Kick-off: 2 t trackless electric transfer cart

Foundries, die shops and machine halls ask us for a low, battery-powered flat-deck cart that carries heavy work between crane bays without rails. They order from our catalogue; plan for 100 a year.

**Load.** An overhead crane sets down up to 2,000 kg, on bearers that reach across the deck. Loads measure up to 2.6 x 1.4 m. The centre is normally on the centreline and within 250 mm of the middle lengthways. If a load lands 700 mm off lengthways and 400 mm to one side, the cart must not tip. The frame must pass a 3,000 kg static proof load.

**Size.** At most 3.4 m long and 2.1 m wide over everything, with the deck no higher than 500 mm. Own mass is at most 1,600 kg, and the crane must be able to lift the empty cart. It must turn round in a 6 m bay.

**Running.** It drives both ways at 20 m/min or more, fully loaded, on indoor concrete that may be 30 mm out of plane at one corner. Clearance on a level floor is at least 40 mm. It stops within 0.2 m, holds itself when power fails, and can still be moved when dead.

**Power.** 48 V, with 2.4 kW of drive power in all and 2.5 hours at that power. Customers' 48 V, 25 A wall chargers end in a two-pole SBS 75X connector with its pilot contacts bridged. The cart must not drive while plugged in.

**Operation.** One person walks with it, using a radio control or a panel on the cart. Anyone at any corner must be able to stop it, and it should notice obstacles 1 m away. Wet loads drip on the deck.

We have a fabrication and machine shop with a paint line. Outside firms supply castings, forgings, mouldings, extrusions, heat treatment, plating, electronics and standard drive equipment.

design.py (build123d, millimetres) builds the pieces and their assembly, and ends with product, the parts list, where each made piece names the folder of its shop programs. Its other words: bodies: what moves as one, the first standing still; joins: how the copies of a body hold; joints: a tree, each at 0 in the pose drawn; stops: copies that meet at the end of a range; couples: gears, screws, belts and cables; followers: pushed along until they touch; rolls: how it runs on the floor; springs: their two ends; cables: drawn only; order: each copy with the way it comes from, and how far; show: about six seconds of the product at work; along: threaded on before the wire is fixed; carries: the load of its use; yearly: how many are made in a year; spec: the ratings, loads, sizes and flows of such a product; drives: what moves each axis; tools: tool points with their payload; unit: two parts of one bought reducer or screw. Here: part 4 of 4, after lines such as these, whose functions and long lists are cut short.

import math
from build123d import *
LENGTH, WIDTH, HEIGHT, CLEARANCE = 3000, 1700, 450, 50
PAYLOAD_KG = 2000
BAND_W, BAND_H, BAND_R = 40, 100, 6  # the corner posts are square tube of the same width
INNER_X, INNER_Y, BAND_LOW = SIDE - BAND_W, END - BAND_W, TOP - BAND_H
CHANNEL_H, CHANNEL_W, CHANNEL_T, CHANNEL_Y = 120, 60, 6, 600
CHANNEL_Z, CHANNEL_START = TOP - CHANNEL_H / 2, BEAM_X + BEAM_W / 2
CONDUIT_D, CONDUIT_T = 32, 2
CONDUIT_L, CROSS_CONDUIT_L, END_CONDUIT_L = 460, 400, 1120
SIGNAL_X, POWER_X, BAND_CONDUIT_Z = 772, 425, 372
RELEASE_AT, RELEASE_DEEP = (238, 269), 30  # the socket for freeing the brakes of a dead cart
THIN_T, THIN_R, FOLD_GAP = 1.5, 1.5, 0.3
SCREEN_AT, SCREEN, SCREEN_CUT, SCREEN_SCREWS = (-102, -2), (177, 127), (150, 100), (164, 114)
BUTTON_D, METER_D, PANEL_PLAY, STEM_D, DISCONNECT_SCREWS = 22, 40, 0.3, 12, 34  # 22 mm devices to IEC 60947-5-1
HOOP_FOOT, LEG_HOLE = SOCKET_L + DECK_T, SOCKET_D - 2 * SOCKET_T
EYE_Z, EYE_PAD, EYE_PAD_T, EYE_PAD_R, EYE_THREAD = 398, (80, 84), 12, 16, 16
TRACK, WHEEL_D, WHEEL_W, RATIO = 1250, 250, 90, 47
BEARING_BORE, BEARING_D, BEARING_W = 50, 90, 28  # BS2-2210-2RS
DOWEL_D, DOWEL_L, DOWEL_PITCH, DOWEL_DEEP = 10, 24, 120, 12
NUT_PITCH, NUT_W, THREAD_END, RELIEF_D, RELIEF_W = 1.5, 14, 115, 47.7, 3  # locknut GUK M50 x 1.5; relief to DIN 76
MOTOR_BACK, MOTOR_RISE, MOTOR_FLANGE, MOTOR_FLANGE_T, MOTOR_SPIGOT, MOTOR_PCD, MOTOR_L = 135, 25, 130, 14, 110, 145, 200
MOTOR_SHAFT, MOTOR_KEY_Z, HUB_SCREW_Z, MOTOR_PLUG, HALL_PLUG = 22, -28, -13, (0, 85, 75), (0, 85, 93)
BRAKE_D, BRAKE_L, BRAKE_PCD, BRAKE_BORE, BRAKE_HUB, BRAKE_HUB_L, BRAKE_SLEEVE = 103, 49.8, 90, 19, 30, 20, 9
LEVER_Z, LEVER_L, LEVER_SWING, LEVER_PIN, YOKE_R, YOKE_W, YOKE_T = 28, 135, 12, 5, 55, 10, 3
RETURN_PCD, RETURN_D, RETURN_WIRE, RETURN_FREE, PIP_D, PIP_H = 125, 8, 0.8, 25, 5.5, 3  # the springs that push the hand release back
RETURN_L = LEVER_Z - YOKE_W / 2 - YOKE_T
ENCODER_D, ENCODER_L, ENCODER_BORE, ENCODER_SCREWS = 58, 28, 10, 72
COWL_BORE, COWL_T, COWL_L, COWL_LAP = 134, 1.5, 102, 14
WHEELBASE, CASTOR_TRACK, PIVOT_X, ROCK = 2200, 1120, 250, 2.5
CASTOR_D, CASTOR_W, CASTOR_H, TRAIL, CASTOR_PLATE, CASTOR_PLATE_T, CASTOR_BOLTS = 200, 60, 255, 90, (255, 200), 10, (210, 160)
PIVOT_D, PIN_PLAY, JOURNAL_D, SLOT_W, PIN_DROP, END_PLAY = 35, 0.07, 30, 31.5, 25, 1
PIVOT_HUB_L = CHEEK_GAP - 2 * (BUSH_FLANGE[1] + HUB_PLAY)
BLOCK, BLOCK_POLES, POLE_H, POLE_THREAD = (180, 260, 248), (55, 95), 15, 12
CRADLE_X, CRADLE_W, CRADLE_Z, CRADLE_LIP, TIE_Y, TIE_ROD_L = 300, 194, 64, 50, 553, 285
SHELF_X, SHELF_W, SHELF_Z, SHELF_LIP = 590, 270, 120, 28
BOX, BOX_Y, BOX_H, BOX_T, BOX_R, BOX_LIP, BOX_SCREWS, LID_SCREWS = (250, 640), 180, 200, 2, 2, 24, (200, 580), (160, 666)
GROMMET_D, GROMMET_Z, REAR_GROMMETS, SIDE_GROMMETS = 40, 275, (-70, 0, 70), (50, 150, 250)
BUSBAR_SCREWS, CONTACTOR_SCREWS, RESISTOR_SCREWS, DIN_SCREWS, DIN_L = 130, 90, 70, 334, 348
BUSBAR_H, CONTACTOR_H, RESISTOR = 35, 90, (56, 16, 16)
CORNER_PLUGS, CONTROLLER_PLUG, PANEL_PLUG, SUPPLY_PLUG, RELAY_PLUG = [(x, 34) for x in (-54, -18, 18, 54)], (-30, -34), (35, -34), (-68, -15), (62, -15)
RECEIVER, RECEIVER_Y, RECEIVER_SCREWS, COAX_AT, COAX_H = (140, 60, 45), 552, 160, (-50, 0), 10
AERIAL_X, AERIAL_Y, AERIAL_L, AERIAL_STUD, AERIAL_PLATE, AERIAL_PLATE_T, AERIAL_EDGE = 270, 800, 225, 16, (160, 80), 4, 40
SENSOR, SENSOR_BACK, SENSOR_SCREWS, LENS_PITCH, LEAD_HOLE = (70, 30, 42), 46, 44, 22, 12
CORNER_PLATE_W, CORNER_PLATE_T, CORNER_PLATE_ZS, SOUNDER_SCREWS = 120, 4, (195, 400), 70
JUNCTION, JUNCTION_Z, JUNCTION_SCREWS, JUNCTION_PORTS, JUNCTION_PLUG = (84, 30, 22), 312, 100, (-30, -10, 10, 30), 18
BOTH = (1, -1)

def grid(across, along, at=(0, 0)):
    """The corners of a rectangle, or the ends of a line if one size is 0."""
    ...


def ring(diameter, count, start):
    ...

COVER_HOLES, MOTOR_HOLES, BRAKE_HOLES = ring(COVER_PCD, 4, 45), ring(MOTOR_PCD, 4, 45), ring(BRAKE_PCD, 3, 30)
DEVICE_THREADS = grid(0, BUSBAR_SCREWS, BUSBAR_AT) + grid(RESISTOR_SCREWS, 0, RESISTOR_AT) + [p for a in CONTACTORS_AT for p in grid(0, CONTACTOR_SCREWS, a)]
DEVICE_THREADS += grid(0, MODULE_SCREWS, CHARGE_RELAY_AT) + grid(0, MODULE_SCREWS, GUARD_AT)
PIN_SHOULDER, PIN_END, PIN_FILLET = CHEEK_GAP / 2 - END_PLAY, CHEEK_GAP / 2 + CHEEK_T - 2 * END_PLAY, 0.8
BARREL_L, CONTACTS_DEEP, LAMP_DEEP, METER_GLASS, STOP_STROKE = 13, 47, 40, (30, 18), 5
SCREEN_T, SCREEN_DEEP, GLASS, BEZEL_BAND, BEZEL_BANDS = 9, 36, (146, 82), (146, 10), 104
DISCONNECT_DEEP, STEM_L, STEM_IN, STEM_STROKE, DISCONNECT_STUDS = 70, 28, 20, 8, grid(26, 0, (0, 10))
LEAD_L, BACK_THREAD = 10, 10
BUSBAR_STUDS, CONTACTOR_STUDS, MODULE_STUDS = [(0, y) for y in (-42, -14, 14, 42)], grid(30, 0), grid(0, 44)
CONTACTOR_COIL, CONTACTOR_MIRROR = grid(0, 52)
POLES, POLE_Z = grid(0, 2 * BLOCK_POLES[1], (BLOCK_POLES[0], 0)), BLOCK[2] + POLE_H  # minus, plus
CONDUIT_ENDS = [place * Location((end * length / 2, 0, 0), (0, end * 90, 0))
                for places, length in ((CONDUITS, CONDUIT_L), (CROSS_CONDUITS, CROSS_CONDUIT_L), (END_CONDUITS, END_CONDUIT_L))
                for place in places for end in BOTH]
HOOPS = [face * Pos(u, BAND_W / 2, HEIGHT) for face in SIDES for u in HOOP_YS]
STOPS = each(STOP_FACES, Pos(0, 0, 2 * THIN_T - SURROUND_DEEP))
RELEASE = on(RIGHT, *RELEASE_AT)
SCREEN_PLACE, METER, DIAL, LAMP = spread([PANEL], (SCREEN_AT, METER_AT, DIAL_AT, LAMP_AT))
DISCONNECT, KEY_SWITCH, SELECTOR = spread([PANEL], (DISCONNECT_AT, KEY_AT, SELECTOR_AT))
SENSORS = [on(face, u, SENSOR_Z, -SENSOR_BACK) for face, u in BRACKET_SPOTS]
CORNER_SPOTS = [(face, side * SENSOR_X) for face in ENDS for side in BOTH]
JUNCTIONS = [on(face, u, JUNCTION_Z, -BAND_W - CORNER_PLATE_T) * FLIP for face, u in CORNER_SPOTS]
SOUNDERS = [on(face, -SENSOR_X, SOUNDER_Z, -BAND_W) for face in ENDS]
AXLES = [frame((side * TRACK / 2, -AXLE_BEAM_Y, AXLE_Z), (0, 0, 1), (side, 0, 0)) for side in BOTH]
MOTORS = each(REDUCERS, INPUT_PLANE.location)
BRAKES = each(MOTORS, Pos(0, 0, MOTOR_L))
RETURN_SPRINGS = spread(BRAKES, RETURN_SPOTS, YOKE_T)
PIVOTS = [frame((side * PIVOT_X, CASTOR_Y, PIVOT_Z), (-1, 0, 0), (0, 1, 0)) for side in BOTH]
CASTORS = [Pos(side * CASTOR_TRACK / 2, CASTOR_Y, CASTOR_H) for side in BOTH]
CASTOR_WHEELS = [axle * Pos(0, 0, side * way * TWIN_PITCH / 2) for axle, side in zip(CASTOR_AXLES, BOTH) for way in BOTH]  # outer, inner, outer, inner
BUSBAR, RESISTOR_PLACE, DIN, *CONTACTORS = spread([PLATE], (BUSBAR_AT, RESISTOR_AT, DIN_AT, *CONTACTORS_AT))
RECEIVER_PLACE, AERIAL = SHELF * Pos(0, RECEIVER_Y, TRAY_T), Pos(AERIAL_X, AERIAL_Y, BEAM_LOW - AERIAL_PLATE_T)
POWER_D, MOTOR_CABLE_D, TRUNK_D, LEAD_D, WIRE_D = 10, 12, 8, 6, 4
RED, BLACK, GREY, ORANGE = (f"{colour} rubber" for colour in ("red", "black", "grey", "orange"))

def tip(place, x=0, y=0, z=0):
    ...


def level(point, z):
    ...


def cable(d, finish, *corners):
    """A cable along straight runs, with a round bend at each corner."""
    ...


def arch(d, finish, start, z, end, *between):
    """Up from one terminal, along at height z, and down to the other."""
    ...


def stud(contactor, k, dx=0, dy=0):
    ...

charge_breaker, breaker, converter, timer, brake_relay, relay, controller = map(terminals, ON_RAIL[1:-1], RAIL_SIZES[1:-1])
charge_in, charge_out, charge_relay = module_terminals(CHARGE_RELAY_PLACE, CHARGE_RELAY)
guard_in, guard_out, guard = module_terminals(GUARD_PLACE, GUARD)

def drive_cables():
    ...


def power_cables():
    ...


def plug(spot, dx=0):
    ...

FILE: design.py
def box_cables():
    """From terminal to terminal in the control box, each at the height given."""
    coils, mirrors = ([tip(contactor, *p, CONTACTOR_H - 10) for contactor in CONTACTORS] for p in (CONTACTOR_COIL, CONTACTOR_MIRROR))
    returns = [tip(BUSBAR, *p, BUSBAR_H) for p in grid(8, 0, BUSBAR_STUDS[3])]
    return [arch(*run) for run in (
        (LEAD_D, RED, charge_breaker(-1, -4), 228, charge_in), (WIRE_D, BLACK, charge_relay(14), 236, returns[1]),
        (WIRE_D, GREY, charge_breaker(-1, 5), 218, charge_relay(14, -8), charge_relay(24, -34)), (WIRE_D, GREY, charge_relay(14, 8), 241, relay(-1, -20)),
        (WIRE_D, GREY, charge_relay(-14, 8), 240, controller(-1, -49)),
        (WIRE_D, RED, stud(0, 0, -4, 8.5), 252, breaker(-1)), (WIRE_D, RED, breaker(1), 218, guard_in), (WIRE_D, RED, guard_out, 244, converter(1, -10)),
        (WIRE_D, BLACK, returns[0], 258, converter(1, -22)), (WIRE_D, BLACK, guard(-14), 244, converter(1, -27)),
        (LEAD_D, RED, converter(-1, 22), 248, plug(SUPPLY_PLUG)),
        (WIRE_D, RED, converter(-1, 10), 252, relay(-1, -14)), (WIRE_D, RED, relay(1, -16), 244, brake_relay(-1, 4)),
        (WIRE_D, BLACK, relay(1, -8), 262, coils[0]), (WIRE_D, BLACK, mirrors[0], 240, mirrors[1]),
        (WIRE_D, RED, relay(1, -21), 252, timer(1, -4)), (WIRE_D, BLACK, timer(-1), 264, coils[1]),
        (LEAD_D, GREY, relay(1, 16), 250, plug(RELAY_PLUG)), (LEAD_D, GREY, controller(-1, 40), 234, plug(CONTROLLER_PLUG)),
        (WIRE_D, GREY, relay(-1, 16), 264, controller(-1, -40)), (WIRE_D, GREY, brake_relay(-1, -4), 256, controller(-1, -58)))]


def control_cables():
    wall, top, inside = SHELF_X + BOX[0] / 2, GROMMET_Z - 25, SHELF_X + BOX[0] / 2 - 20
    panel_way, rear_way, front_way = (BOX_Y + y for y in SIDE_GROMMETS)
    receiver, stop = (tip(RECEIVER_PLACE, RECEIVER[0] / 2, y, RECEIVER[2] - 10) for y in (0, -15))
    aerial, coax = tip(AERIAL, z=AERIAL_STUD), tip(RECEIVER_PLACE, *COAX_AT, RECEIVER[2] + COAX_H)
    ends = [controller(1, 20), converter(1, 0), *(plug(PANEL_PLUG, dx) for dx in (-4.5, 0, 4.5, 9)), relay(1, 0), relay(1, 8)]
    devices = [tip(SCREEN_PLACE, z=-SCREEN_DEEP), *(tip(place, z=-LAMP_DEEP) for place in (METER, DIAL, LAMP))]
    devices += [tip(place, 0, y, -CONTACTS_DEEP) for y in (5, -5) for place in (KEY_SWITCH, SELECTOR)]
    runs = [
        cable(WIRE_D, BLACK, aerial, level(aerial, aerial[2] + 20), (POWER_X, aerial[1], aerial[2] + 20), (POWER_X, aerial[1] - 100, GROMMET_Z),
              (POWER_X, coax[1], GROMMET_Z), level(coax, GROMMET_Z), coax),
        cable(LEAD_D, GREY, receiver, (wall + 30, *receiver[1:]), (wall + 30, receiver[1], GROMMET_Z - 8),
              (wall + 30, front_way, GROMMET_Z - 8), (inside, front_way, GROMMET_Z - 8),
              (inside - 25, front_way - 25, top - 10), level(controller(1, 50), top - 10), controller(1, 50)),
        cable(WIRE_D, BLACK, stop, (wall + 20, *stop[1:]), (wall + 20, stop[1], GROMMET_Z - 5), (wall + 20, front_way + 9, GROMMET_Z - 5),
              (inside, front_way + 9, GROMMET_Z - 5), (inside - 25, front_way + 9, top - 4), (SHELF_X, front_way - 50, top - 4), (SHELF_X, relay(-1, 8)[1], top),
              level(relay(-1, 8), top), relay(-1, 8)),
    ]
    bundle = ring(22, len(devices), 22.5)
    for start, end, lane, k in zip(devices, ends, (0, 0, 2, 3, 1, 2, 0, 1), (2, 4, 0, 6, 1, 7, 5, 3)):  # the lane along the box, and the place in the grommet
        x, dy, z = wall + 20 + 4.5 * lane, bundle[k][0], GROMMET_Z + bundle[k][1]
        runs.append(cable(WIRE_D, GREY, start, (x, *start[1:]), (x, start[1], z), (x, panel_way + dy, z), (inside, panel_way + dy, z), level(end, z), end))
    key, x = tip(KEY_SWITCH, 0, -14, -CONTACTS_DEEP), wall + 38  # the key's fourth contact, through the middle of the grommet to the guard
    runs.append(cable(WIRE_D, RED, key, (x, key[1] + 20, key[2]), (x, key[1] + 20, GROMMET_Z), (x, panel_way, GROMMET_Z), (inside, panel_way, GROMMET_Z),
                      level(guard(14), GROMMET_Z), guard(14)))
    release, feed, way = tip(RELEASE, z=-RELEASE_DEEP), brake_relay(1, -4), rear_way - 7  # below the rear trunks, and through their grommet
    runs.append(cable(WIRE_D, BLACK, release, (wall + 50, *release[1:]), (wall + 50, way, GROMMET_Z - 10), (inside, way, GROMMET_Z - 10),
                      (inside, feed[1], top - 25), level(feed, top - 25), feed))
    for k, ((face, u), junction) in enumerate(zip(CORNER_SPOTS, JUNCTIONS)):
        side, end = (math.copysign(1, v) for v in tip(junction)[:2])
        start, tube_y, dx = tip(junction, math.copysign(JUNCTION[0] / 2, u), 0, JUNCTION[2] - 8), end * (INNER_Y - CONDUIT_D / 2), 5 * side
        if side < 0:
            route = [(start[0] + 35, *start[1:]), (15 - END_CONDUIT_L / 2 - 35, tube_y, BAND_CONDUIT_Z),
                     (END_CONDUIT_L / 2 + 32, tube_y, BAND_CONDUIT_Z), (END_CONDUIT_L / 2 + 32, end * 1380, CHANNEL_Z)]
        else:
            route = [(start[0] - 40, *start[1:]), (start[0] - 40, end * 1390, start[2])]
        route += [(SIGNAL_X + dx, end * 1210, CHANNEL_Z), (SIGNAL_X + dx, end * (CHANNEL_Y - 50), CHANNEL_Z)]
        if end > 0:
            x, y, z = SIGNAL_X + dx, front_way - dx / 2, GROMMET_Z + 6 - 0.9 * dx
            route.append((x, y + 70, z))
        else:  # the rear trunks pass the control recess in the conduit along the band
            x, y, z = INNER_X - CONDUIT_D / 2 + dx, rear_way + dx, GROMMET_Z - 5 - 0.9 * dx
            route += [(x, -480, BAND_CONDUIT_Z), (x, 100, BAND_CONDUIT_Z), (x, y - 70, z)]
        runs.append(cable(TRUNK_D, GREY, start, *route, (x, y, z), (inside, y, z), level(plug(CORNER_PLUGS[k]), z if end > 0 else z - 15), plug(CORNER_PLUGS[k])))
        nearest = lambda places: sorted(places, key=lambda p: (p.position - junction.position).length)
        ports = sorted((tip(junction, x, 0, JUNCTION[2] + JUNCTION_PLUG) for x in JUNCTION_PORTS), key=lambda p: abs(p[0]))
        end_sensor, side_sensor = (tip(p, z=-LEAD_L) for p in nearest(SENSORS)[:2])
        loops = [(end_sensor, ports[1], 16)] + [(tip(p, z=-LEAD_L), ports[0], 30) for p in SOUNDERS if (p.position - junction.position).length < BAND_H]
        runs += [cable(WIRE_D, BLACK, a, (a[0], b[1] - end * out, a[2]), (b[0], b[1] - end * out, b[2]), b) for a, b, out in loops]
        for a, b in ((side_sensor, ports[3]), (tip(nearest(STOPS)[0], z=-CONTACTS_DEEP), ports[2])):
            runs.append(cable(WIRE_D, BLACK, a, (a[0] - side * 20, *a[1:]), (a[0] - side * 20, a[1] + end * 50, a[2]), (b[0], b[1] - end * 40, b[2]), b))
    return runs


# ======== The product
YELLOW, DARK, BRIGHT, MOTOR_BLACK = "#f4b400 paint", "#30363a paint", "zinc steel", "#1c1c1e paint"
S235, S355, SHEET = "mild steel S235", "structural steel S355", "steel DC01"
UP, DOWN, FORWARD, BACK, TO_RIGHT, TO_LEFT = (0, 0, 1), (0, 0, -1), (0, 1, 0), (0, -1, 0), (1, 0, 0), (-1, 0, 0)
FACE_WAYS = (TO_RIGHT, TO_LEFT, FORWARD, BACK)
HANDS = ("right", "left")


def made(material, finish, *names):
    return {name: {"folder": name.lower().replace(" ", "_"), "material": material, "finish": finish} for name in names}


def unit(name, *parts):
    """The pieces of one bought unit, each as (name, material, finish, grams) and its threads."""
    return {piece: {"bought": name, "material": material, "finish": finish, "grams": grams, **({"threads": threads} if threads else {})}
            for piece, material, finish, grams, *threads in parts}


def thread(d, pitch, start, end, male=False):
    return {"male": male, "d": d, "pitch": pitch, "from": list(start), "to": list(end)}


def tapped(d, pitch, points, z0, z1):
    return [thread(d, pitch, (*p, z0), (*p, z1)) for p in points]


def panel_device(name, body, material, finish, grams, *parts, d=BUTTON_D):
    nut = body.removesuffix(" body") + " nut"
    return unit(name, (body, material, finish, grams, thread(d, 1.5, (0, 0, -BARREL_L), (0, 0, -0.5), True)),
                (nut, "PA6", "grey plastic", 4, thread(d, 1.5, (0, 0, -THIN_T - 6), (0, 0, -THIN_T))), *parts)


def n(name, *numbers):
    return [f"{name}-{k}" for k in numbers or (1,)]


def span(name, count, block=1):
    """The copies of a piece in blocks of count: the first block, the second and so on."""
    return n(name, *range((block - 1) * count + 1, block * count + 1))


def joined(how, first, second):
    return [[a, b, how] for a in first for b in second]


def put(copies, way=UP, travel=30):
    return {"put": copies, "from": list(way), "travel": travel}


def aside(name, steps, way, travel):
    return [{"group": name, "steps": steps}, put(["@" + name], way, travel)]


def against(way):
    return tuple(-v for v in way)


# The M12 bolts have wedge lock washers, and the M10 nuts but the chock nuts nylon inserts. The other nuts and screws are set with medium-strength thread
# locker, and the slots of the cheeks are greased
STANDARD = {
    "ISO7380 M6x8": ("Skirt screw", "Recess screw"), "ISO7380 M5x6": ("Surround screw", "Lid screw"), "ISO7380 M5x10": ("Bracket screw",),
    "ISO7045 M3x6": ("Encoder screw", "Board screw"), "ISO7045 M3x25": ("Socket screw",), "ISO7045 M4x5": ("Rail screw",),
    "ISO7045 M4x8": ("Touchscreen screw", "Junction screw", "Cowl screw", "Device screw", "Receiver screw"),
    "ISO7045 M4x10": ("Disconnect screw", "Driver screw"), "ISO7045 M4x12": ("Sensor screw", "Sounder screw"),
    "ISO4762 M5x20": ("Backplate screw",), "ISO4762 M5x60": ("Brake screw",), "ISO4762 M6x25": ("Cover screw",), "ISO4762 M6x120": ("Roof screw",),
    "ISO4762 M6x30": ("Keeper bolt",), "ISO4762 M8x30": ("Motor screw",), "ISO4017 M8x12": ("Pole screw",),
    "ISO4017 M8x16": ("Cooling plate bolt",), "ISO4017 M10x25": ("Tray bolt",),
    "ISO4017 M12x30": ("Axle bolt", "Castor bolt"), "ISO4017 M12x40": ("Housing bolt",), "ISO4017 M12x200": ("Hanger bolt",),
    "ISO4035 M12": ("Aerial nut",), f"ROD M10x{TIE_ROD_L}": ("Tie rod",), "ISO4032 M10": ("Chock nut",), "ISO7040 M10": ("Tray nut", "Cradle nut", "Tie nut"),
    f"ISO2338 {DOWEL_D}x{DOWEL_L}": ("Housing dowel",), "ISO4026 M6x6": ("Hub screw",),
    "CLINCH M5": ("Surround nut", "Lid nut"), "CLINCH M6": ("Recess nut",), "STANDOFF M3x12": ("Board standoff",),
}
BACK_THREADS = tapped(4, 0.7, grid(SENSOR_SCREWS, 0), 0, BACK_THREAD)
STEM_THREAD = thread(STEM_D, 1.75, (0, 0, STEM_L - 10), (0, 0, STEM_L))
PIECES = {
    **made(S235, YELLOW, "Deck", "Side band", "End band", "Corner post", "Beam web",
           "Beam flange", "Front axle beam", "Rear axle beam", "Cross channel", "Centre tie",
           "End rib", "Bay rib", "Hatch ledge", "Conduit", "Cross conduit", "End conduit",
           "Eye pad", "Eye boss", "Hoop socket", "Long hatch", "Hatch rib", "End hatch",
           "Small hatch", "End hatch rib", "End ledge", "Wheel pad", "Aerial plate", "Towing boss"),
    **made(S355, YELLOW, "Pivot cheek", "Inner cheek", "Pivot arm", "Stop block"),
    **made(S235, DARK, "Upper side rail", "Upper end rail", "Lower side rail", "Lower end rail", "Seam post", "Seam rib", "Corner plate", "Pivot hub", "Castor pad",
           "Beam cap", "Battery cradle", "Battery chock", "Battery clamp", "Equipment shelf", "Sensor bracket", "Socket bracket"),
    **made(SHEET, DARK, "Right corner skirt", "Left corner skirt", "Left middle skirt",
           "Right middle skirt", "Panel skirt", "End skirt", "Slotted skirt", "Control recess", "Panel hood"),
    **made(SHEET, "#1462b4 paint", "Stop surround"),
    **made(SHEET, "light grey paint", "Control box", "Box lid", "Driver roof"),
    **made("galvanised steel DX51D", BRIGHT, "Backplate"),
    **made("stainless steel 304", "polished stainless steel", "Hoop", "Crossbar"),
    **made(S355, DARK, "Levelling beam"),
    **made("steel C45", "blackened steel", "Axle", "Pivot pin", "Wheel spacer"),
    **made(S235, BRIGHT, "End cover", "Seal cover", "Axle washer", "Hanger washer", "Hanger post", "Keeper plate", "Roof post"),
    **made("ductile iron", "grey paint", "Bearing housing"),
    **made("phosphor bronze", "bronze", "Pivot bush"),
    **made("aluminium 5052-H32", "aluminium", "Cooling plate"),
    **made("FR4", "green plastic", "Interface board"),
    **{name: {"bought": size, "finish": BRIGHT} for size, names in STANDARD.items() for name in names},
    **unit("lifting eye bolt M16, grade 80, 1,000 kg across its shank",
           ("Lifting eye", "alloy steel 42CrMo4", BRIGHT, 210, thread(EYE_THREAD, 2, (0, 0, -27), (0, 0, 0), True))),
    **panel_device("emergency stop button 22 mm, 32 mm head, twist release, 2 NC", "Stop button body", "PA6", "black plastic", 14,
                   ("Stop button head", "PA6", "red plastic", 9), ("Stop button contacts", "PA6", "grey plastic", 28)),
    **panel_device("key switch 22 mm with a chrome bezel, off, on and a sprung start, 4 NO", "Key switch body", "zinc", "chrome", 24,
                   ("Key switch lock", "nickel silver", "nickel", 30), ("Key switch contacts", "PA6", "grey plastic", 28)),
    **panel_device("mode selector switch 22 mm with a chrome bezel, 3 latched positions, 4 NO", "Selector body", "zinc", "chrome", 24,
                   ("Selector handle", "PA6", "black plastic", 7), ("Selector contacts", "PA6", "grey plastic", 28)),
    **panel_device("panel potentiometer 22 mm, 10k, with knob", "Speed dial body", "zinc", "chrome", 50, ("Speed dial knob", "ABS", "black plastic", 12)),
    **panel_device("panel indicator lamp 22 mm, LED, 24 V DC, green", "Power lamp", "PC", "#12a860 plastic", 18),
    **panel_device("two-pole panel socket 22 mm, 24 V 5 A, IP65 with its cap shut", "Release socket", "PA6", "black plastic", 20),
    **panel_device("round battery charge meter 48 V, 40 mm", "Battery meter", "ABS", "black plastic", 45,
                   ("Battery meter display", "glass", "#5a55b0 plastic", 2), d=METER_D),
    **unit("touchscreen terminal 7 inch, 24 V 7 W, IP65, brass inserts",
           ("Touchscreen", "ABS", "#b9bcc2 plastic", 600, *tapped(4, 0.7, grid(*SCREEN_SCREWS), 0, 7.5)),
           ("Touchscreen glass", "glass", "#55544f plastic", 30)),
    **unit("battery disconnect switch 125 A 96 V DC, push to break",
           ("Battery disconnect", "PA6-GF30", "grey plastic", 330,
            *tapped(4, 0.7, grid(0, DISCONNECT_SCREWS), -THIN_T, -THIN_T - 10)),
           ("Battery disconnect stem", "stainless steel 304", "bright steel", 40, STEM_THREAD | {"male": True}),
           ("Battery disconnect knob", "PA6", "red plastic", 18, STEM_THREAD)),
    **unit("infrared obstacle sensor 0.3 to 3 m, 24 V 1 W, PNP, IP67", ("Obstacle sensor", "ABS", "#c8160f plastic", 95, *BACK_THREADS),
           ("Obstacle sensor face", "PC", "black plastic", 1), ("Obstacle sensor lens", "glass", "chrome", 1)),
    **unit("touch-safe two-pole battery connector type SBS 75X, 75 A, with two pilot contacts that mate last", ("Charging socket", "PC", "#c9cbce plastic", 50)),
    **unit("warning sounder 24 V 5 W, 100 dB", ("Sounder", "ABS", "black plastic", 220, *tapped(4, 0.7, grid(SOUNDER_SCREWS, 0), 0, BACK_THREAD))),
    **unit("sensor junction box, 4 keyed M12 ports with plugs, IP67", ("Junction box", "PBT-GF30", "black plastic", 130)),
    **unit("drive wheel 250 x 90, cast polyurethane 92 Shore A bonded to a cast steel core, bore 55 H7 with keyway, 1,800 kg",
           ("Wheel core", "cast steel", "grey paint", 12000), ("Tyre", "polyurethane rubber", "#d9822b plastic", 1550)),
    **unit("parallel key DIN6885 A 16 x 10 x 63", ("Wheel key", "steel C45", "bright steel", 75)),
    **unit("parallel key DIN6885 A 12 x 8 x 80", ("Reducer key", "steel C45", "bright steel", 58)),
    **unit("parallel key DIN6885 A 6 x 6 x 20", ("Motor key", "steel C45", "bright steel", 5)),
    **unit("rotary shaft seal 60 x 80 x 7, type A, nbr", ("Housing seal", "rubber NBR", "black rubber", 35)),
    **unit("rotary shaft seal 45 x 62 x 8, type A, nbr", ("Cover seal", "rubber NBR", "black rubber", 25)),
    **unit("sealed spherical roller bearing BS2-2210-2RS, 50 x 90 x 28", ("Axle bearing outer ring", "bearing steel 100Cr6", "bright steel", 300),
           ("Axle bearing inner ring", "bearing steel 100Cr6", "bright steel", 400)),
    **unit("bearing locknut with nylon insert GUK M50 x 1.5, 70 x 14",
           ("Axle nut", "steel C45", "blackened steel", 170, thread(BEARING_BORE, NUT_PITCH, (0, 0, 0), (0, 0, NUT_W)))),
    **unit("shaft circlip DIN 471 50 x 2, groove 47 x 2.15", ("Axle circlip", "spring steel", "blackened steel", 10)),
    **unit("helical-bevel reducer 47:1, 450 N m, hollow shaft 40, sealed and oil-filled",
           ("Reducer case", "cast iron", "#3d6a8c paint", 11500,
            *[thread(8, 1.25, (x, -MOTOR_BACK, MOTOR_RISE + z), (x, 19 - MOTOR_BACK, MOTOR_RISE + z)) for x, z in MOTOR_HOLES]),
           ("Reducer output", "case-hardening steel 16MnCr5", "bright steel", 3400), ("Reducer input", "case-hardening steel 16MnCr5", "bright steel", 450,
            thread(6, 1, (0, -MOTOR_SHAFT / 2, HUB_SCREW_Z), (0, -18, HUB_SCREW_Z)))),
    **unit("torque arm buffer set 40 x 21 for M12, 90 Shore A", ("Hanger buffer", "polyurethane rubber", "black rubber", 25), ("Hanger sleeve", S235, BRIGHT, 58)),
    **unit("wedge lock washer M12, 19.5 x 13 x 2.5", ("Lock washer", "steel C45", BRIGHT, 3)),
    **unit("brushless DC motor 48 V 1.2 kW, 1,500 rpm, 7.6 N m, Hall sensors, flange 130, rear shaft",
           ("Motor housing", "aluminium A380", MOTOR_BLACK, 2700, *tapped(5, 0.8, BRAKE_HOLES, MOTOR_L, MOTOR_L - 14),
            *[thread(4, 0.7, (side * COWL_BORE / 2, 0, MOTOR_L - COWL_LAP / 2), (side * (COWL_BORE / 2 - 9), 0, MOTOR_L - COWL_LAP / 2)) for side in BOTH]),
           ("Motor stator", "electrical steel M400-50A", "copper", 4800), ("Motor rotor", "steel C45", "bright steel", 3600),
           ("Motor bearing", "bearing steel 100Cr6", "bright steel", 130)),
    **unit(f"spring-applied brake 8 N m, 24 V 25 W, bore 19, 103 x 49.8, flange, self-returning hand release on two springs of free length {RETURN_FREE}",
           ("Brake body", S235, BRIGHT, 1439, *tapped(3, 0.5, grid(ENCODER_SCREWS, 0), BRAKE_L, BRAKE_L - 7)),
           ("Brake plate", S235, "grey steel", 348), ("Brake disc", "aluminium 6061-T6", "black plastic", 144), ("Brake lever", S235, BRIGHT, 100),
           ("Brake spring", "spring steel", BRIGHT, 1)),
    **unit("hollow-shaft incremental encoder 1,024 lines, 5 V, bore 10",
           ("Encoder body", "aluminium A380", "aluminium", 160), ("Encoder disc", "stainless steel 304", "bright steel", 40)),
    **unit("brake cowl for a 130 motor frame", ("Brake cowl", SHEET, MOTOR_BLACK, 620)),
    **unit("cone-headed grease nipple, straight, M8 x 1", ("Grease nipple", S235, BRIGHT, 4, thread(8, 1, (0, 0, -5.5), (0, 0, 0), True))),
    **unit(f"heavy twin-wheel swivel castor, top plate 255 x 200, two wheels 200 x 60 with crowned polyurethane 60 Shore D, trail {TRAIL}, 2,500 kg",
           ("Castor plate", S235, BRIGHT, 5000), ("Castor fork", S235, BRIGHT, 6000), ("Castor axle", "steel C45", BRIGHT, 1100),
           ("Castor thrust bearing", "bearing steel 100Cr6", "bright steel", 440), ("Castor taper bearing", "bearing steel 100Cr6", "bright steel", 220),
           ("Castor wheel bearing", "bearing steel 100Cr6", "bright steel", 200),
           ("Castor wheel centre", "cast iron", "grey paint", 4400), ("Castor tread", "TPU", "#d9822b plastic", 500)),
    **unit("sealed lead-acid traction battery 6 V 180 Ah, 260 x 180 x 263, with pole caps",
           ("Battery", "ABS", "#2f7d3a plastic", 30000, *tapped(8, 1.25, POLES, POLE_Z, POLE_Z - POLE_THREAD))),
    **{name: {**piece, "flexible": True}
       for name, piece in unit("rubber grommet with a neck, 40 x 32, 2 mm panel", ("Grommet", "rubber", "black rubber", 8)).items()},
    **unit("nylon cable tie, strap 4.8 x 1.3", ("Cable tie", "PA6", "white plastic", 1.5)),
    **unit("barbed push-in grommet for the end of a 32 mm conduit", ("Conduit bush", "rubber", "black rubber", 1.5)),
    **unit("spacer sleeve 10 x 5.3 x 8", ("Backplate spacer", S235, BRIGHT, 4)),
    **unit("battery pole fuse 125 A 80 V DC in its insulated holder, tab for M8", ("Main fuse", "PA6-GF30 V0", "black plastic", 160)),
    **unit("busbar 150 A, 4 studs M8, on an insulating base", ("Negative busbar", "PA6-GF30 V0", "black plastic", 170)),
    **unit("contactor 200 A 48 V DC, coil 24 V 10 W, with a mirror contact", ("Main contactor", "PA6-GF30 V0", "black plastic", 650)),
    **unit("wirewound resistor 10 ohm 50 W in an aluminium case", ("Precharge resistor", "aluminium 6063-T6", "aluminium", 35)),
    **unit(f"top hat rail EN 60715, 35 x 7.5 x {DIN_L}", ("Mounting rail", "galvanised steel DX51D", BRIGHT, 120)),
    **unit("end bracket, clip for a 35 mm rail", ("End bracket", "PA6", "grey plastic", 10)),
    **unit("circuit breaker 32 A 60 V DC, terminals for 25 mm2, with an auxiliary contact, rail clip", ("Charge breaker", "PA6 V0", "white plastic", 120)),
    **unit("circuit breaker 10 A 60 V DC, rail clip", ("Control breaker", "PA6 V0", "white plastic", 120)),

    **unit("DC converter 48 V to 24 V 10 A, rail clip", ("Converter", "aluminium 5052-H32", "aluminium", 760)),
    **unit("power relay, coil 48 V 2 W, 1 NO of 50 A 60 V DC and 3 NC mirror contacts", ("Charge relay", "PA6-GF30 V0", "black plastic", 210)),
    **unit("low-voltage battery switch 48 V 20 A, cuts after a minute under 45 V, input for a key switch, 1 mA when off",
           ("Battery guard", "PA6-GF30 V0", "blue plastic", 150)),
    **unit("on-delay timer relay 24 V, set to 1 s, contact 5 A DC, rail clip", ("Precharge timer", "PA6 V0", "grey plastic", 70)),
    **unit("relay 24 V, contacts 6 A DC, with a varistor, rail clip", ("Brake relay", "PA6 V0", "grey plastic", 70)),
    **unit("safety relay 24 V, two channels, monitored reset, feedback loop, 4 NO of 6 A and 1 NC, rail clip", ("Safety relay", "PA6 V0", "yellow plastic", 360)),
    **unit("programmable controller 24 V, 16 inputs, 12 outputs, CAN, rail clip", ("Controller", "PC-ABS V0", "dark grey plastic", 450)),
    **unit("radio remote control 433 MHz: receiver 24 V, IP65, with two stop contacts and a start contact, sold with its hand transmitter",
           ("Radio receiver", "ABS", "orange plastic", 480)),
    **unit("flexible whip aerial 433 MHz, M12 stud, with its coaxial lead",
           ("Aerial", "PA6", "black plastic", 70, thread(12, 1.75, (0, 0, 0), (0, 0, AERIAL_STUD), True))),
    **unit("brushless motor driver 48 V, 30 A rated, 60 A peak, IP65, CAN, Hall and encoder inputs, two-channel safe torque off",
           ("Motor driver", "aluminium A380", "#23486e paint", 1700)),
}
PIECES["Axle circlip"]["flexible"] = True


def frame_joins():
    """MAG fillet welds; the deck is stitch-welded from below and along its rim, and the hoops are TIG-welded."""
    # Members are drawn without the root gaps that take up the frame's tolerance, and without beads
    axle_beams = n("Front axle beam") + n("Rear axle beam")
    joins = joined("weld", axle_beams, span("Beam web", 4) + span("Side band", 2))
    joins += joined("weld", span("Centre tie", 3), n("Beam web", 2, 3) + n("Deck"))
    joins += joined("weld", span("Cross conduit", 2), n("Beam web", 1, 4))
    joins += joined("weld", n("Conduit", 1), n("Cross channel", 1) + axle_beams[:1])
    joins += joined("weld", n("Conduit", 2, 3), n("Cross channel", 2) + axle_beams[1:])
    joins += joined("weld", n("Conduit", 4), n("Side band"))
    joins += joined("weld", n("Deck"), span("Side band", 2) + span("End band", 2) + n("Beam flange", 2, 4)
                    + axle_beams + span("Cross channel", 4) + span("End rib", 6) + span("Bay rib", 8))
    joins += joined("weld", span("Wheel pad", 2), axle_beams[1:])
    joins += joined("weld", span("Inner cheek", 2) + span("Stop block", 2), axle_beams[:1])
    joins += joined("weld", n("Panel hood"), n("Upper side rail")) + joined("weld", n("Aerial plate"), n("Beam flange"))
    joins += joined("weld", span("Stop block", 2) + span("Pivot arm", 4), n("End band")) + joined("weld", span("Stop block", 2), n("Deck"))
    joins += joined("weld", n("Levelling beam"), span("Pivot hub", 2) + span("Castor pad", 2) + span("Beam cap", 2))
    joins += joined("weld", n("End hatch", 2), n("End hatch rib")) + joined("rests", n("End hatch"), span("Pivot arm", 2))
    for k in (1, 2):
        side_band, end_band, side_posts, end_posts = n("Side band", k), n("End band", k), span("Corner post", 2, k), n("Corner post", k, k + 2)
        joins += joined("weld", span("Beam web", 2, k), span("Beam flange", 2, k))
        joins += joined("weld", span("Pivot arm", 2, k), n("Inner cheek", k) + n("Pivot cheek", k))
        joins += joined("weld", span("Cross channel", 2, k), n("Beam web", 3 * k - 2) + side_band + n("Hatch ledge", k))
        joins += joined("weld", side_band, side_posts + span("Hoop socket", 6, k) + span("Eye pad", 2, k)
                        + span("Eye boss", 2, k) + n("Upper side rail", k) + n("Hatch ledge", k))
        joins += joined("weld", end_band, end_posts + span("End rib", 3, k) + n("End conduit", k) + span("Corner plate", 2, k) + n("Upper end rail", k))
        joins += joined("weld", end_band, n("Towing boss", k))
        joins += joined("weld", span("End rib", 3, k) + n("Bay rib", 2 * k - 1, 2 * k, 2 * k + 3, 2 * k + 4), [axle_beams[k - 1]])
        joins += joined("weld", n("Lower side rail", k), side_posts)
        joins += joined("weld", n("Lower end rail", k), end_posts)
        joins += joined("weld", span("Seam post", 3, k) + span("Seam rib", 3, k), n("Upper side rail", k) + n("Lower side rail", k))
        joins += joined("weld", n("Seam post", 6 + k) + n("Seam rib", 6 + k), n("Upper end rail", k) + n("Lower end rail", k))
        joins += joined("weld", n("Long hatch", k), span("Hatch rib", 3, k))
        joins += joined("rests", n("Long hatch", k), n("Hatch ledge", k) + n("Beam web", 3 * k - 2) + span("Cross channel", 2, k))
        joins += joined("weld", n("End ledge", 2 * k - 1), [axle_beams[k - 1]]) + joined("weld", n("End ledge", 2 * k), end_band)
        joins += joined("rests", n("End hatch", k), n("End rib", 3 * k - 2, 3 * k - 1) + span("End ledge", 2, k))
    for k in range(1, 5):
        joins += joined("weld", n("Cross channel", k), span("Bay rib", 2, k))
        joins += joined("rests", n("Small hatch", k), span("Bay rib", 2, k))
    for k in range(1, 7):
        joins += joined("weld", n("Hoop", k), n("Crossbar", k))
    for k in range(1, 9):
        joins += joined("weld", n("Seam post", k), n("Seam rib", k))
    return joins


RAIL_ROW = ("End bracket-2", "Controller-1", "Safety relay-1", "Brake relay-1", "Precharge timer-1", "Converter-1", "Control breaker-1", "Charge breaker-1",
            "End bracket-1")


def fitted_joins():
    joins = joined("press", span("Recess nut", 6), n("Panel skirt"))
    joins += joined("press", span("Lid nut", 4), n("Control box"))
    joins += joined("press", span("Board standoff", 6), n("Backplate"))
    joins += joined("clamp", RAIL_ROW, n("Mounting rail"))
    for k, conduit in enumerate(span("Conduit", 4) + span("Cross conduit", 2) + span("End conduit", 2), 1):
        joins += joined("press", span("Conduit bush", 2, k), [conduit])
    for k, skirt in enumerate(span("Right corner skirt", 2) + span("Left corner skirt", 2), 1):
        joins += joined("press", span("Surround nut", 4, k), [skirt])
        joins += joined("press", n("Housing seal", k), n("Bearing housing", k))
        joins += joined("press", n("Axle bearing inner ring", k), n("Axle", (k + 1) // 2))
        joins += joined("press", span("Housing dowel", 2, k), n("Bearing housing", k))
    for k in range(1, 7):
        joins += joined("snap", n("Grommet", k), n("Control box"))
        joins += joined("tie", n("Cable tie", k), n("Grommet", k))
    for k in (1, 2):
        joins += joined("press", n("Cover seal", k), n("Seal cover", k))
        joins += joined("press", span("Pivot bush", 2, k), n("Pivot hub", k))
    return joins


def frame_steps():
    """The two axle beams are finished on their own, before the frame closes round them: the rear one's pads are milled, and the front one's
    cheeks are welded on a jig with a setting bar in each pair of slots.

    The rails are tapped, the deck is drilled for the hoops, and the frame is painted after the last of these steps.
    """
    front = [put(n("Front axle beam")), put(span("Inner cheek", 2), FORWARD), put(span("Pivot arm", 4) + span("Stop block", 2), FORWARD),
             put(span("Pivot cheek", 2), UP, 170)]
    steps = [put(n("Rear axle beam")), put(span("Wheel pad", 2), DOWN)]
    for k, out in ((1, TO_RIGHT), (2, TO_LEFT)):
        steps += aside(f"long beam {k}", [put(n("Beam flange", 2 * k - 1)), put(span("Beam web", 2, k), UP, 160), put(n("Beam flange", 2 * k))], FORWARD, 50)
    steps += [put(span("Cross conduit", 2), TO_RIGHT, CROSS_CONDUIT_L + 20), put(span("Centre tie", 3), UP, 160),
              *aside("front axle beam", front, FORWARD, 30), put(span("Cross channel", 4), UP, 160)]
    steps += [put(n("Conduit", 1), FORWARD, CONDUIT_L + 20), put(n("Conduit", 2, 3), BACK, CONDUIT_L + 20), put(n("Aerial plate"), DOWN)]
    for k, out in ((1, TO_RIGHT), (2, TO_LEFT)):
        fittings = [put(span("Hoop socket", 6, k), UP, 110), put(span("Eye pad", 2, k), out),
                    put(span("Eye boss", 2, k), out, 70), put(n("Upper side rail", k), DOWN)]
        steps += aside(f"side band {k}", [put(n("Side band", k)), *fittings, *([put(n("Conduit", 4) + n("Panel hood"), TO_LEFT)] if k == 1 else [])], out, 130)
    steps += [put(span("Corner post", 4), UP, 420)]
    for k, out in ((1, FORWARD), (2, BACK)):
        steps += aside(f"end band {k}",
                       [put(n("End band", k)), put(n("Towing boss", k), out, 50), put(n("Upper end rail", k), DOWN),
                        put(n("End conduit", k) + span("Corner plate", 2, k), against(out))], out, 100)
    steps += [put(span("End rib", 6) + span("Bay rib", 8) + span("Hatch ledge", 2), UP, 70), put(span("End ledge", 4), UP, 70)]
    steps += [put(span("Seam rib", 8), DOWN)]
    for rail, posts, out in zip(span("Lower side rail", 2) + span("Lower end rail", 2),
                                (span("Seam post", 3), span("Seam post", 3, 2), n("Seam post", 7), n("Seam post", 8)), FACE_WAYS):
        steps += [put([rail], out, 50), put(posts, out)]
    return steps + [put(n("Deck"))]


def drive_steps(k, out):
    inward, outer, inner = against(out), 2 * k - 1, 2 * k
    steps = [put(n("Axle", k)), put(n("Wheel key", k)), put(n("Wheel core", k) + n("Tyre", k), out, 180), put(n("Wheel spacer", k), out, 90)]
    for h, way, travel in ((outer, out, 80), (inner, inward, 240)):
        steps += aside(f"housing {h}", [put(n("Bearing housing", h)), put(span("Housing dowel", 2, h)), put(n("Housing seal", h), way, 60)], way, travel)
        steps += [put(n("Axle bearing outer ring", h) + n("Axle bearing inner ring", h), way, travel)]
    steps += [put(n("Axle nut", k), out), put(n("Axle circlip", k), inward, 200), put(n("End cover", k), out), put(span("Cover screw", 4, outer), out)]
    steps += aside(f"seal cover {k}", [put(n("Seal cover", k)), put(n("Cover seal", k), out)], inward, 200)
    steps += [put(span("Cover screw", 4, inner), inward), put(n("Reducer key", k)),
              put([f"Reducer {part}-{k}" for part in ("case", "output", "input")], inward, 150)]
    steps += [put(n("Axle washer", k), inward), put(n("Lock washer", 16 + k), inward), put(n("Axle bolt", k), inward)]
    steps += aside(f"motor {k}",
                   [put([f"Motor {part}-{k}" for part in ("housing", "stator", "rotor")] + span("Motor bearing", 2, k)),
                    put(span("Motor key", 2, k))], BACK, 70)
    steps += [{"put": span("Motor screw", 2, block), "path": [[0, -35, 0], [0, 0, rise]]} for block, rise in ((outer, 60), (inner, -60))]
    brake = [f"Brake {part}-{k}" for part in ("body", "plate", "disc", "lever")] + span("Brake spring", 2, k)
    steps += [put(n("Hub screw", k), DOWN, 70), put(brake, BACK, 90), put(span("Brake screw", 3, k), BACK, 70)]
    steps += [put(n("Encoder body", k) + n("Encoder disc", k), BACK), put(span("Encoder screw", 2, k), BACK), put(n("Brake cowl", k), BACK, 110)]
    steps += [put(n("Cowl screw", outer), TO_RIGHT), put(n("Cowl screw", inner), TO_LEFT)]
    steps += [put(n("Hanger buffer", outer)), put(n("Hanger washer", outer)), put(n("Hanger post", k))]
    hanger = [put(n("Hanger sleeve", k), DOWN, 70), put(n("Hanger buffer", inner), DOWN), put(n("Hanger washer", inner), DOWN),
              put(n("Lock washer", 26 + k), DOWN), put(n("Hanger bolt", k), DOWN, 210)]
    return [*aside(f"drive {k}", steps, DOWN, 280), put(span("Lock washer", 8, k), DOWN), put(span("Housing bolt", 8, k), DOWN, 50), *hanger]


CASTOR_WASHERS = n("Lock washer", *range(19, 27))


def castor_parts(k):
    single = [f"Castor {part}-{k}" for part in ("plate", "thrust bearing", "taper bearing", "fork", "axle")]
    return single + span("Castor wheel centre", 2, k) + span("Castor tread", 2, k) + span("Castor wheel bearing", 4, k)


def beam_steps():
    steps = [put(n("Levelling beam")), put(span("Pivot hub", 2), FORWARD, PIVOT_HUB_L), put(span("Castor pad", 2), DOWN)]
    steps += [put(n("Beam cap", 1), TO_RIGHT), put(n("Beam cap", 2), TO_LEFT), put(n("Pivot bush", 1, 3), FORWARD, 50), put(n("Pivot bush", 2, 4), BACK, 50)]
    steps += [put(span("Pivot pin", 2), FORWARD, 2 * PIN_END), put(span("Grease nipple", 2), DOWN)]
    steps += [put(castor_parts(1), DOWN), put(castor_parts(2), DOWN), put(CASTOR_WASHERS, DOWN), put(span("Castor bolt", 8), DOWN)]
    return aside("levelling beam", steps, DOWN, 370) + [put(span("Keeper plate", 4), DOWN), put(span("Keeper bolt", 8), DOWN)]


def electric_steps():
    steps = [put(n("Conduit bush", k), [round(v) for v in Plane(end).z_dir], 15) for k, end in enumerate(CONDUIT_ENDS, 1)]
    for k in (1, 2):
        rods = [put(span("Battery chock", 2, k), UP, 60), put(span("Tie rod", 2, k)),
                put(span("Chock nut", 2, k), UP, 300), put(span("Cradle nut", 2, k), DOWN)]
        steps += aside(f"cradle {k}", [put(n("Battery cradle", k)), *rods], DOWN, 420)
    steps += [put(n("Equipment shelf"), DOWN, 420), put(n("Aerial"), DOWN), {"put": n("Aerial nut"), "path": [[0, 0, 25], [0, 70, 0], [0, 0, -120]]}]
    for k, out in ((1, FORWARD), (2, BACK)):
        steps += [put(span("Tray bolt", 6, k), against(out)), {"put": span("Tray nut", 6, k), "path": [[0, 70 * out[1], 0], [0, 0, -130]]}]
    steps += [put(n("Radio receiver"), UP, 340), put(span("Receiver screw", 2))]
    steps += aside("control box",
                   [put(n("Control box")), put(span("Lid nut", 4), DOWN), put(span("Grommet", 3), BACK), put(span("Grommet", 3, 2), TO_RIGHT)], UP, 340)
    plate = [put(n("Backplate")), put(span("Board standoff", 6), DOWN), put(n("Mounting rail")), put(span("Rail screw", 2))]
    plate += [put([copy], BACK, DIN_L) for copy in RAIL_ROW]
    plate += [put(n("Negative busbar") + span("Main contactor", 2) + n("Precharge resistor") + n("Charge relay") + n("Battery guard") + n("Interface board")),
              put(span("Device screw", len(DEVICE_THREADS)) + span("Board screw", 6))]
    steps += [put(span("Backplate spacer", 4), UP, 340), *aside("backplate", plate, UP, 340),
              put(span("Backplate screw", 4)), put(n("Box lid"), UP, 150), put(span("Lid screw", 4))]
    steps += [put(span("Cable tie", 3), BACK, 10), put(span("Cable tie", 3, 2), TO_RIGHT, 10)]
    steps += aside("cooling plate", [put(n("Cooling plate")), put(span("Motor driver", 2)), put(span("Driver screw", 8))], DOWN, 380)
    steps += [{"put": span("Cooling plate bolt", 3), "path": [[0, -70, 0], [0, 0, 120]]}]
    steps += [put(span("Roof post", 4), UP, 180), {"put": n("Driver roof"), "path": [[0, -34, 0], [0, 0, 100]]}, put(span("Roof screw", 4), UP, 180)]
    socket = [put(n("Socket bracket")), put(n("Charging socket")), put(span("Socket screw", 2))]
    steps += [*aside("charging socket", socket, UP, 30), put(span("Bracket screw", 2, len(SENSORS) + 1))]
    for k, out in enumerate([way for way in FACE_WAYS for _ in BOTH], 1):
        device = n("Obstacle sensor", k) + n("Obstacle sensor face", k) + span("Obstacle sensor lens", 2, k)
        steps += [put(n("Sensor bracket", k)), put(span("Bracket screw", 2, k)), put(device, out, 60), put(span("Sensor screw", 2, k), against(out), 15)]
    for k, out in ((1, FORWARD), (2, BACK)):
        steps += [put(n("Sounder", k), out, 60), put(span("Sounder screw", 2, k) + span("Junction box", 2, k), against(out)),
                  put(span("Junction screw", 4, k), against(out))]
    return steps


def skirt_steps():
    steps = []
    for k, (skirt, out) in enumerate(zip(span("Right corner skirt", 2) + span("Left corner skirt", 2), (TO_RIGHT, TO_RIGHT, TO_LEFT, TO_LEFT)), 1):
        stop = [put(n("Stop button body", k) + n("Stop button head", k), out, 60),
                put(n("Stop button nut", k), against(out)), put(n("Stop button contacts", k), against(out))]
        steps += aside(f"corner skirt {k}",
                       [put([skirt]), put(span("Surround nut", 4, k), against(out)),
                        put(n("Stop surround", k), out, 50), put(span("Surround screw", 4, k), out), *stop], out, 100)
    panel = [put(n("Panel skirt")), put(span("Recess nut", 6), TO_LEFT), put(n("Control recess"), TO_RIGHT, 50), put(span("Recess screw", 6), TO_RIGHT)]
    for parts in (("Touchscreen", "Touchscreen glass"), ("Battery meter", "Battery meter display"), ("Speed dial body", "Speed dial knob"), ("Power lamp",),
                  ("Key switch body", "Key switch lock"), ("Selector body", "Selector handle")):
        panel.append(put([f"{part}-1" for part in parts], TO_RIGHT, 90))
    nuts = [f"{device} nut-1" for device in ("Battery meter", "Speed dial", "Power lamp", "Key switch", "Selector")]
    panel += [put(span("Touchscreen screw", 4) + nuts, TO_LEFT, 50)]
    panel += [put(n("Key switch contacts") + n("Selector contacts") + n("Battery disconnect") + n("Battery disconnect stem"), TO_LEFT, 40),
              put(span("Disconnect screw", 2), TO_RIGHT, 50), put(n("Battery disconnect knob"), TO_RIGHT)]
    release = [put(n("Right middle skirt")), put(n("Release socket"), TO_RIGHT, 50), put(n("Release socket nut"), TO_LEFT, 50)]
    steps += aside("panel skirt", panel, TO_RIGHT, 120) + aside("release skirt", release, TO_RIGHT, 60) + [put(span("Left middle skirt", 2), TO_LEFT)]
    steps += [put(n("End skirt", k) + n("Slotted skirt", k), out) for k, out in ((1, FORWARD), (2, BACK))]
    screws = span("Skirt screw", 24), span("Skirt screw", 24, 2), span("Skirt screw", 12, 5), span("Skirt screw", 12, 6)
    return steps + [put(row, out) for row, out in zip(screws, FACE_WAYS)]


def closing_steps():
    steps = [put(n("Battery", k, k + 4), UP, 400) for k in range(1, 5)] + [put(span("Battery clamp", 2), UP, 150), put(span("Tie nut", 4))]
    steps += [put(n("Main fuse")), put(n("Pole screw")), *skirt_steps()]
    for k in (1, 2):
        steps += aside(f"long hatch {k}", [put(n("Long hatch", k)), put(span("Hatch rib", 3, k), DOWN)], UP, 70)
    steps += aside("rear hatch", [put(n("End hatch", 2)), put(n("End hatch rib"), DOWN)], UP, 70)
    steps += [put(n("End hatch") + span("Small hatch", 4)), put(span("Lifting eye", 2), TO_RIGHT, 40), put(span("Lifting eye", 2, 2), TO_LEFT, 40)]
    for k in range(1, 7):
        steps += aside(f"hoop {k}", [put(n("Hoop", k)), put(n("Crossbar", k), DOWN, 160)], UP, 120)
    return steps


def hinge(name, parent, child, place, axis, **more):
    return {"name": name, "type": "hinge", "on": parent, "moves": child, "at": list(tip(place)), "axis": list(axis), **more}


def push(name, place, stroke, latch):
    inward = [-round(v) for v in Plane(place).z_dir]
    return {"name": name, "type": "slide", "on": "frame", "moves": name, "at": list(tip(place)), "axis": inward, "range": [0, stroke], "holds_by": latch}


def travel(distance):
    return {f"{hand} wheel": round(math.degrees(2 * distance / WHEEL_D)) for hand in HANDS}


BODIES = {"frame": n("Deck"), "right pin": n("Pivot pin"), "left pin": n("Pivot pin", 2),
          "levelling beam": n("Levelling beam") + span("Pivot bush", 4) + span("Castor bolt", 8) + CASTOR_WASHERS
          + [copy for name in ("Beam cap", "Pivot hub", "Grease nipple", "Castor pad", "Castor plate", "Castor thrust bearing", "Castor taper bearing")
             for copy in span(name, 2)]}
# With its right end up the beam turns on the right pin; with its left end up it bears on the left pin, and the right one sinks in its slots.
# At either stop the corner posts are 20 mm off the floor.
JOINTS = [{"name": "right pin", "type": "slide", "on": "frame", "moves": "right pin", "at": list(tip(PIVOTS[0])), "axis": list(DOWN),
           "range": [0, PIN_DROP], "holds_by": "load"},
          hinge("levelling", "right pin", "levelling beam", PIVOTS[0], FORWARD, range=[-ROCK, ROCK], holds_by="load"),
          hinge("left pin", "levelling beam", "left pin", PIVOTS[1], FORWARD)]
for k, hand in enumerate(HANDS, 1):
    BODIES[f"{hand} wheel"] = span("Axle bearing inner ring", 2, k) + n("Lock washer", 16 + k) + [f"{name}-{k}" for name in (
        "Axle", "Wheel core", "Tyre", "Wheel key", "Wheel spacer", "Axle nut", "Axle circlip", "Reducer key", "Reducer output", "Axle washer", "Axle bolt")]
    BODIES[f"{hand} rotor"] = span("Motor key", 2, k) + [f"{name}-{k}" for name in ("Motor rotor", "Reducer input", "Hub screw", "Brake disc", "Encoder disc")]
    BODIES[f"{hand} castor fork"] = n("Castor fork", k) + n("Castor axle", k) + span("Castor wheel bearing", 4, k)
    BODIES[f"{hand} release"] = n("Brake lever", k)
    JOINTS += [hinge(f"{hand} wheel", "frame", f"{hand} wheel", AXLES[k - 1], TO_LEFT),
               hinge(f"{hand} rotor", "frame", f"{hand} rotor", MOTORS[k - 1], FORWARD),
               hinge(f"{hand} swivel", "levelling beam", f"{hand} castor fork", CASTORS[k - 1], UP),
               hinge(f"{hand} release", "frame", f"{hand} release", BRAKES[k - 1] * Pos(0, 0, LEVER_Z), TO_LEFT, range=[0, LEVER_SWING], holds_by="hand")]
TWINS = [(hand, f"{hand} {twin} castor wheel") for hand in HANDS for twin in ("outer", "inner")]
for k, (hand, wheel) in enumerate(TWINS, 1):
    BODIES[wheel] = n("Castor wheel centre", k) + n("Castor tread", k)
    JOINTS.append(hinge(wheel, f"{hand} castor fork", wheel, CASTOR_WHEELS[k - 1], TO_LEFT))

for name, part, place, turn in (("Speed dial", "knob", DIAL, [-150, 150]), ("Key switch", "lock", KEY_SWITCH, [-135, 0]),
                                ("Selector", "handle", SELECTOR, [-45, 45])):
    BODIES[name.lower()] = n(f"{name} {part}")
    JOINTS.append(hinge(name.lower(), "frame", name.lower(), place, TO_RIGHT, range=turn, holds_by=n(f"{name} body") + n(f"{name} {part}")))
for k, stop in enumerate(STOPS, 1):  # they latch when pushed; the twist that frees them is left out
    BODIES[f"stop {k}"] = n("Stop button head", k)
    JOINTS.append(push(f"stop {k}", stop, STOP_STROKE, n("Stop button body", k) + n("Stop button head", k)))
BODIES["disconnect"] = n("Battery disconnect stem") + n("Battery disconnect knob")
JOINTS.append(push("disconnect", DISCONNECT, STEM_STROKE, n("Battery disconnect") + n("Battery disconnect stem")))
for k, hoop in enumerate(HOOPS, 1):  # the hoops stand in their sockets by their weight, and are drawn out for a wide load
    BODIES[f"hoop {k}"] = n("Hoop", k) + n("Crossbar", k)
    JOINTS.append({"name": f"hoop {k}", "type": "slide", "on": "frame", "moves": f"hoop {k}",
                   "at": list(tip(hoop)), "axis": list(UP), "range": [0, HOOP_FOOT + 10], "loose": True})

product = {
    "name": "Trackless electric transfer cart, 2 t",
    "yearly": 100,
    "pieces": PIECES,
    "bodies": BODIES,
    "joins": frame_joins() + fitted_joins(),
    "joints": JOINTS,
    "stops": [{"joint": "levelling", "at": side * ROCK, "between": ["Levelling beam-1", f"Stop block-{k}"]} for side, k in ((-1, 1), (1, 2))]
    + [{"joint": "right pin", "at": drop, "between": ["Pivot pin-1", stop]} for drop, stop in ((0, "Pivot cheek-1"), (PIN_DROP, "Keeper plate-1"))]
    + [{"joint": f"{hand} release", "at": 0, "between": [f"Brake lever-{k}", f"Brake body-{k}"]} for k, hand in enumerate(HANDS, 1)],
    "followers": [{"joint": "right pin", "between": ["Pivot pin-2", "Pivot cheek-2"], "toward": -1}],
    "springs": [{"copy": f"Brake spring-{k}", "from": ["frame", list(tip(foot))], "to": [f"{HANDS[(k - 1) // 2]} release", list(tip(foot, z=RETURN_L))]}
                for k, foot in enumerate(RETURN_SPRINGS, 1)],
    "couples": [{"follows": f"{hand} rotor", "drive": f"{hand} wheel", "ratio": RATIO,
                 "between": [f"Reducer input-{k}", f"Reducer output-{k}"], "unit": True} for k, hand in enumerate(HANDS, 1)],
    # 7.6 N m x 47 at 85% gives 300 N m, and the driver limits the peak to what the reducer bears. With the full load amidships, running
    # straight needs 92 N m; starting a spin, while each castor scrubs round with 32 N m on its 90 mm trail, needs 225, and with the load at
    # y 900 it needs 337 for a second, of 342 that the tyres grip with. On a floor twisted to the beam's stop the lighter drive wheel still
    # carries 2.2 kN on the empty cart and 5.6 with 2 t amidships, which grip with 170 and 420 N m. With 2 t at x 450, y 900 on a level floor it
    # carries 1.9 kN and the right castor 17: the cart then runs, brakes and steers, but must roll to begin a turn.
    # 191 degrees a second are 25 m/min. The brake gives 375 N m: it stops the full load within 0.1 m, at 1.8 m/s2, and holds it on 10 degrees.
    "drives": [{"joint": f"{hand} wheel", "by": [f"Motor stator-{k}", f"Motor rotor-{k}"], "rated": 300, "peak": 450, "speed": 191, "brake": True}
               for k, hand in enumerate(HANDS, 1)],
    "rolls": {"along": list(FORWARD), "driven_by": "right wheel",
              "wheels": [[f"{hand} wheel", f"Tyre-{k}"] for k, hand in enumerate(HANDS, 1)]
              + [[wheel, f"Castor tread-{k}"] for k, (_, wheel) in enumerate(TWINS, 1)]},
    "tools": [{"on": "Deck-1", "at": [0, 0, HEIGHT], "payload_kg": PAYLOAD_KG}],
    "carries": [{"on": n("Deck") + span("Long hatch", 2), "newtons": round(PAYLOAD_KG * 9.81)}],
    "cables": power_cables() + drive_cables() + box_cables() + control_cables(),
    "order": frame_steps() + electric_steps() + drive_steps(1, TO_RIGHT) + drive_steps(2, TO_LEFT) + beam_steps() + closing_steps(),
    "show": [{"move": {"key switch": -90, "speed dial": -120}, "seconds": 0.5}, {"move": travel(1000), "seconds": 2.5},
             {"move": {"right swivel": 180, "left swivel": 180, **travel(1000 - 2 * TRAIL)}, "seconds": 1}, {"move": travel(0), "seconds": 2.2}],
    "spec": {"size": [LENGTH, None, None], "grams": 1450000, "volts": 48, "watts": 2400, "run_hours": 2.5},
}
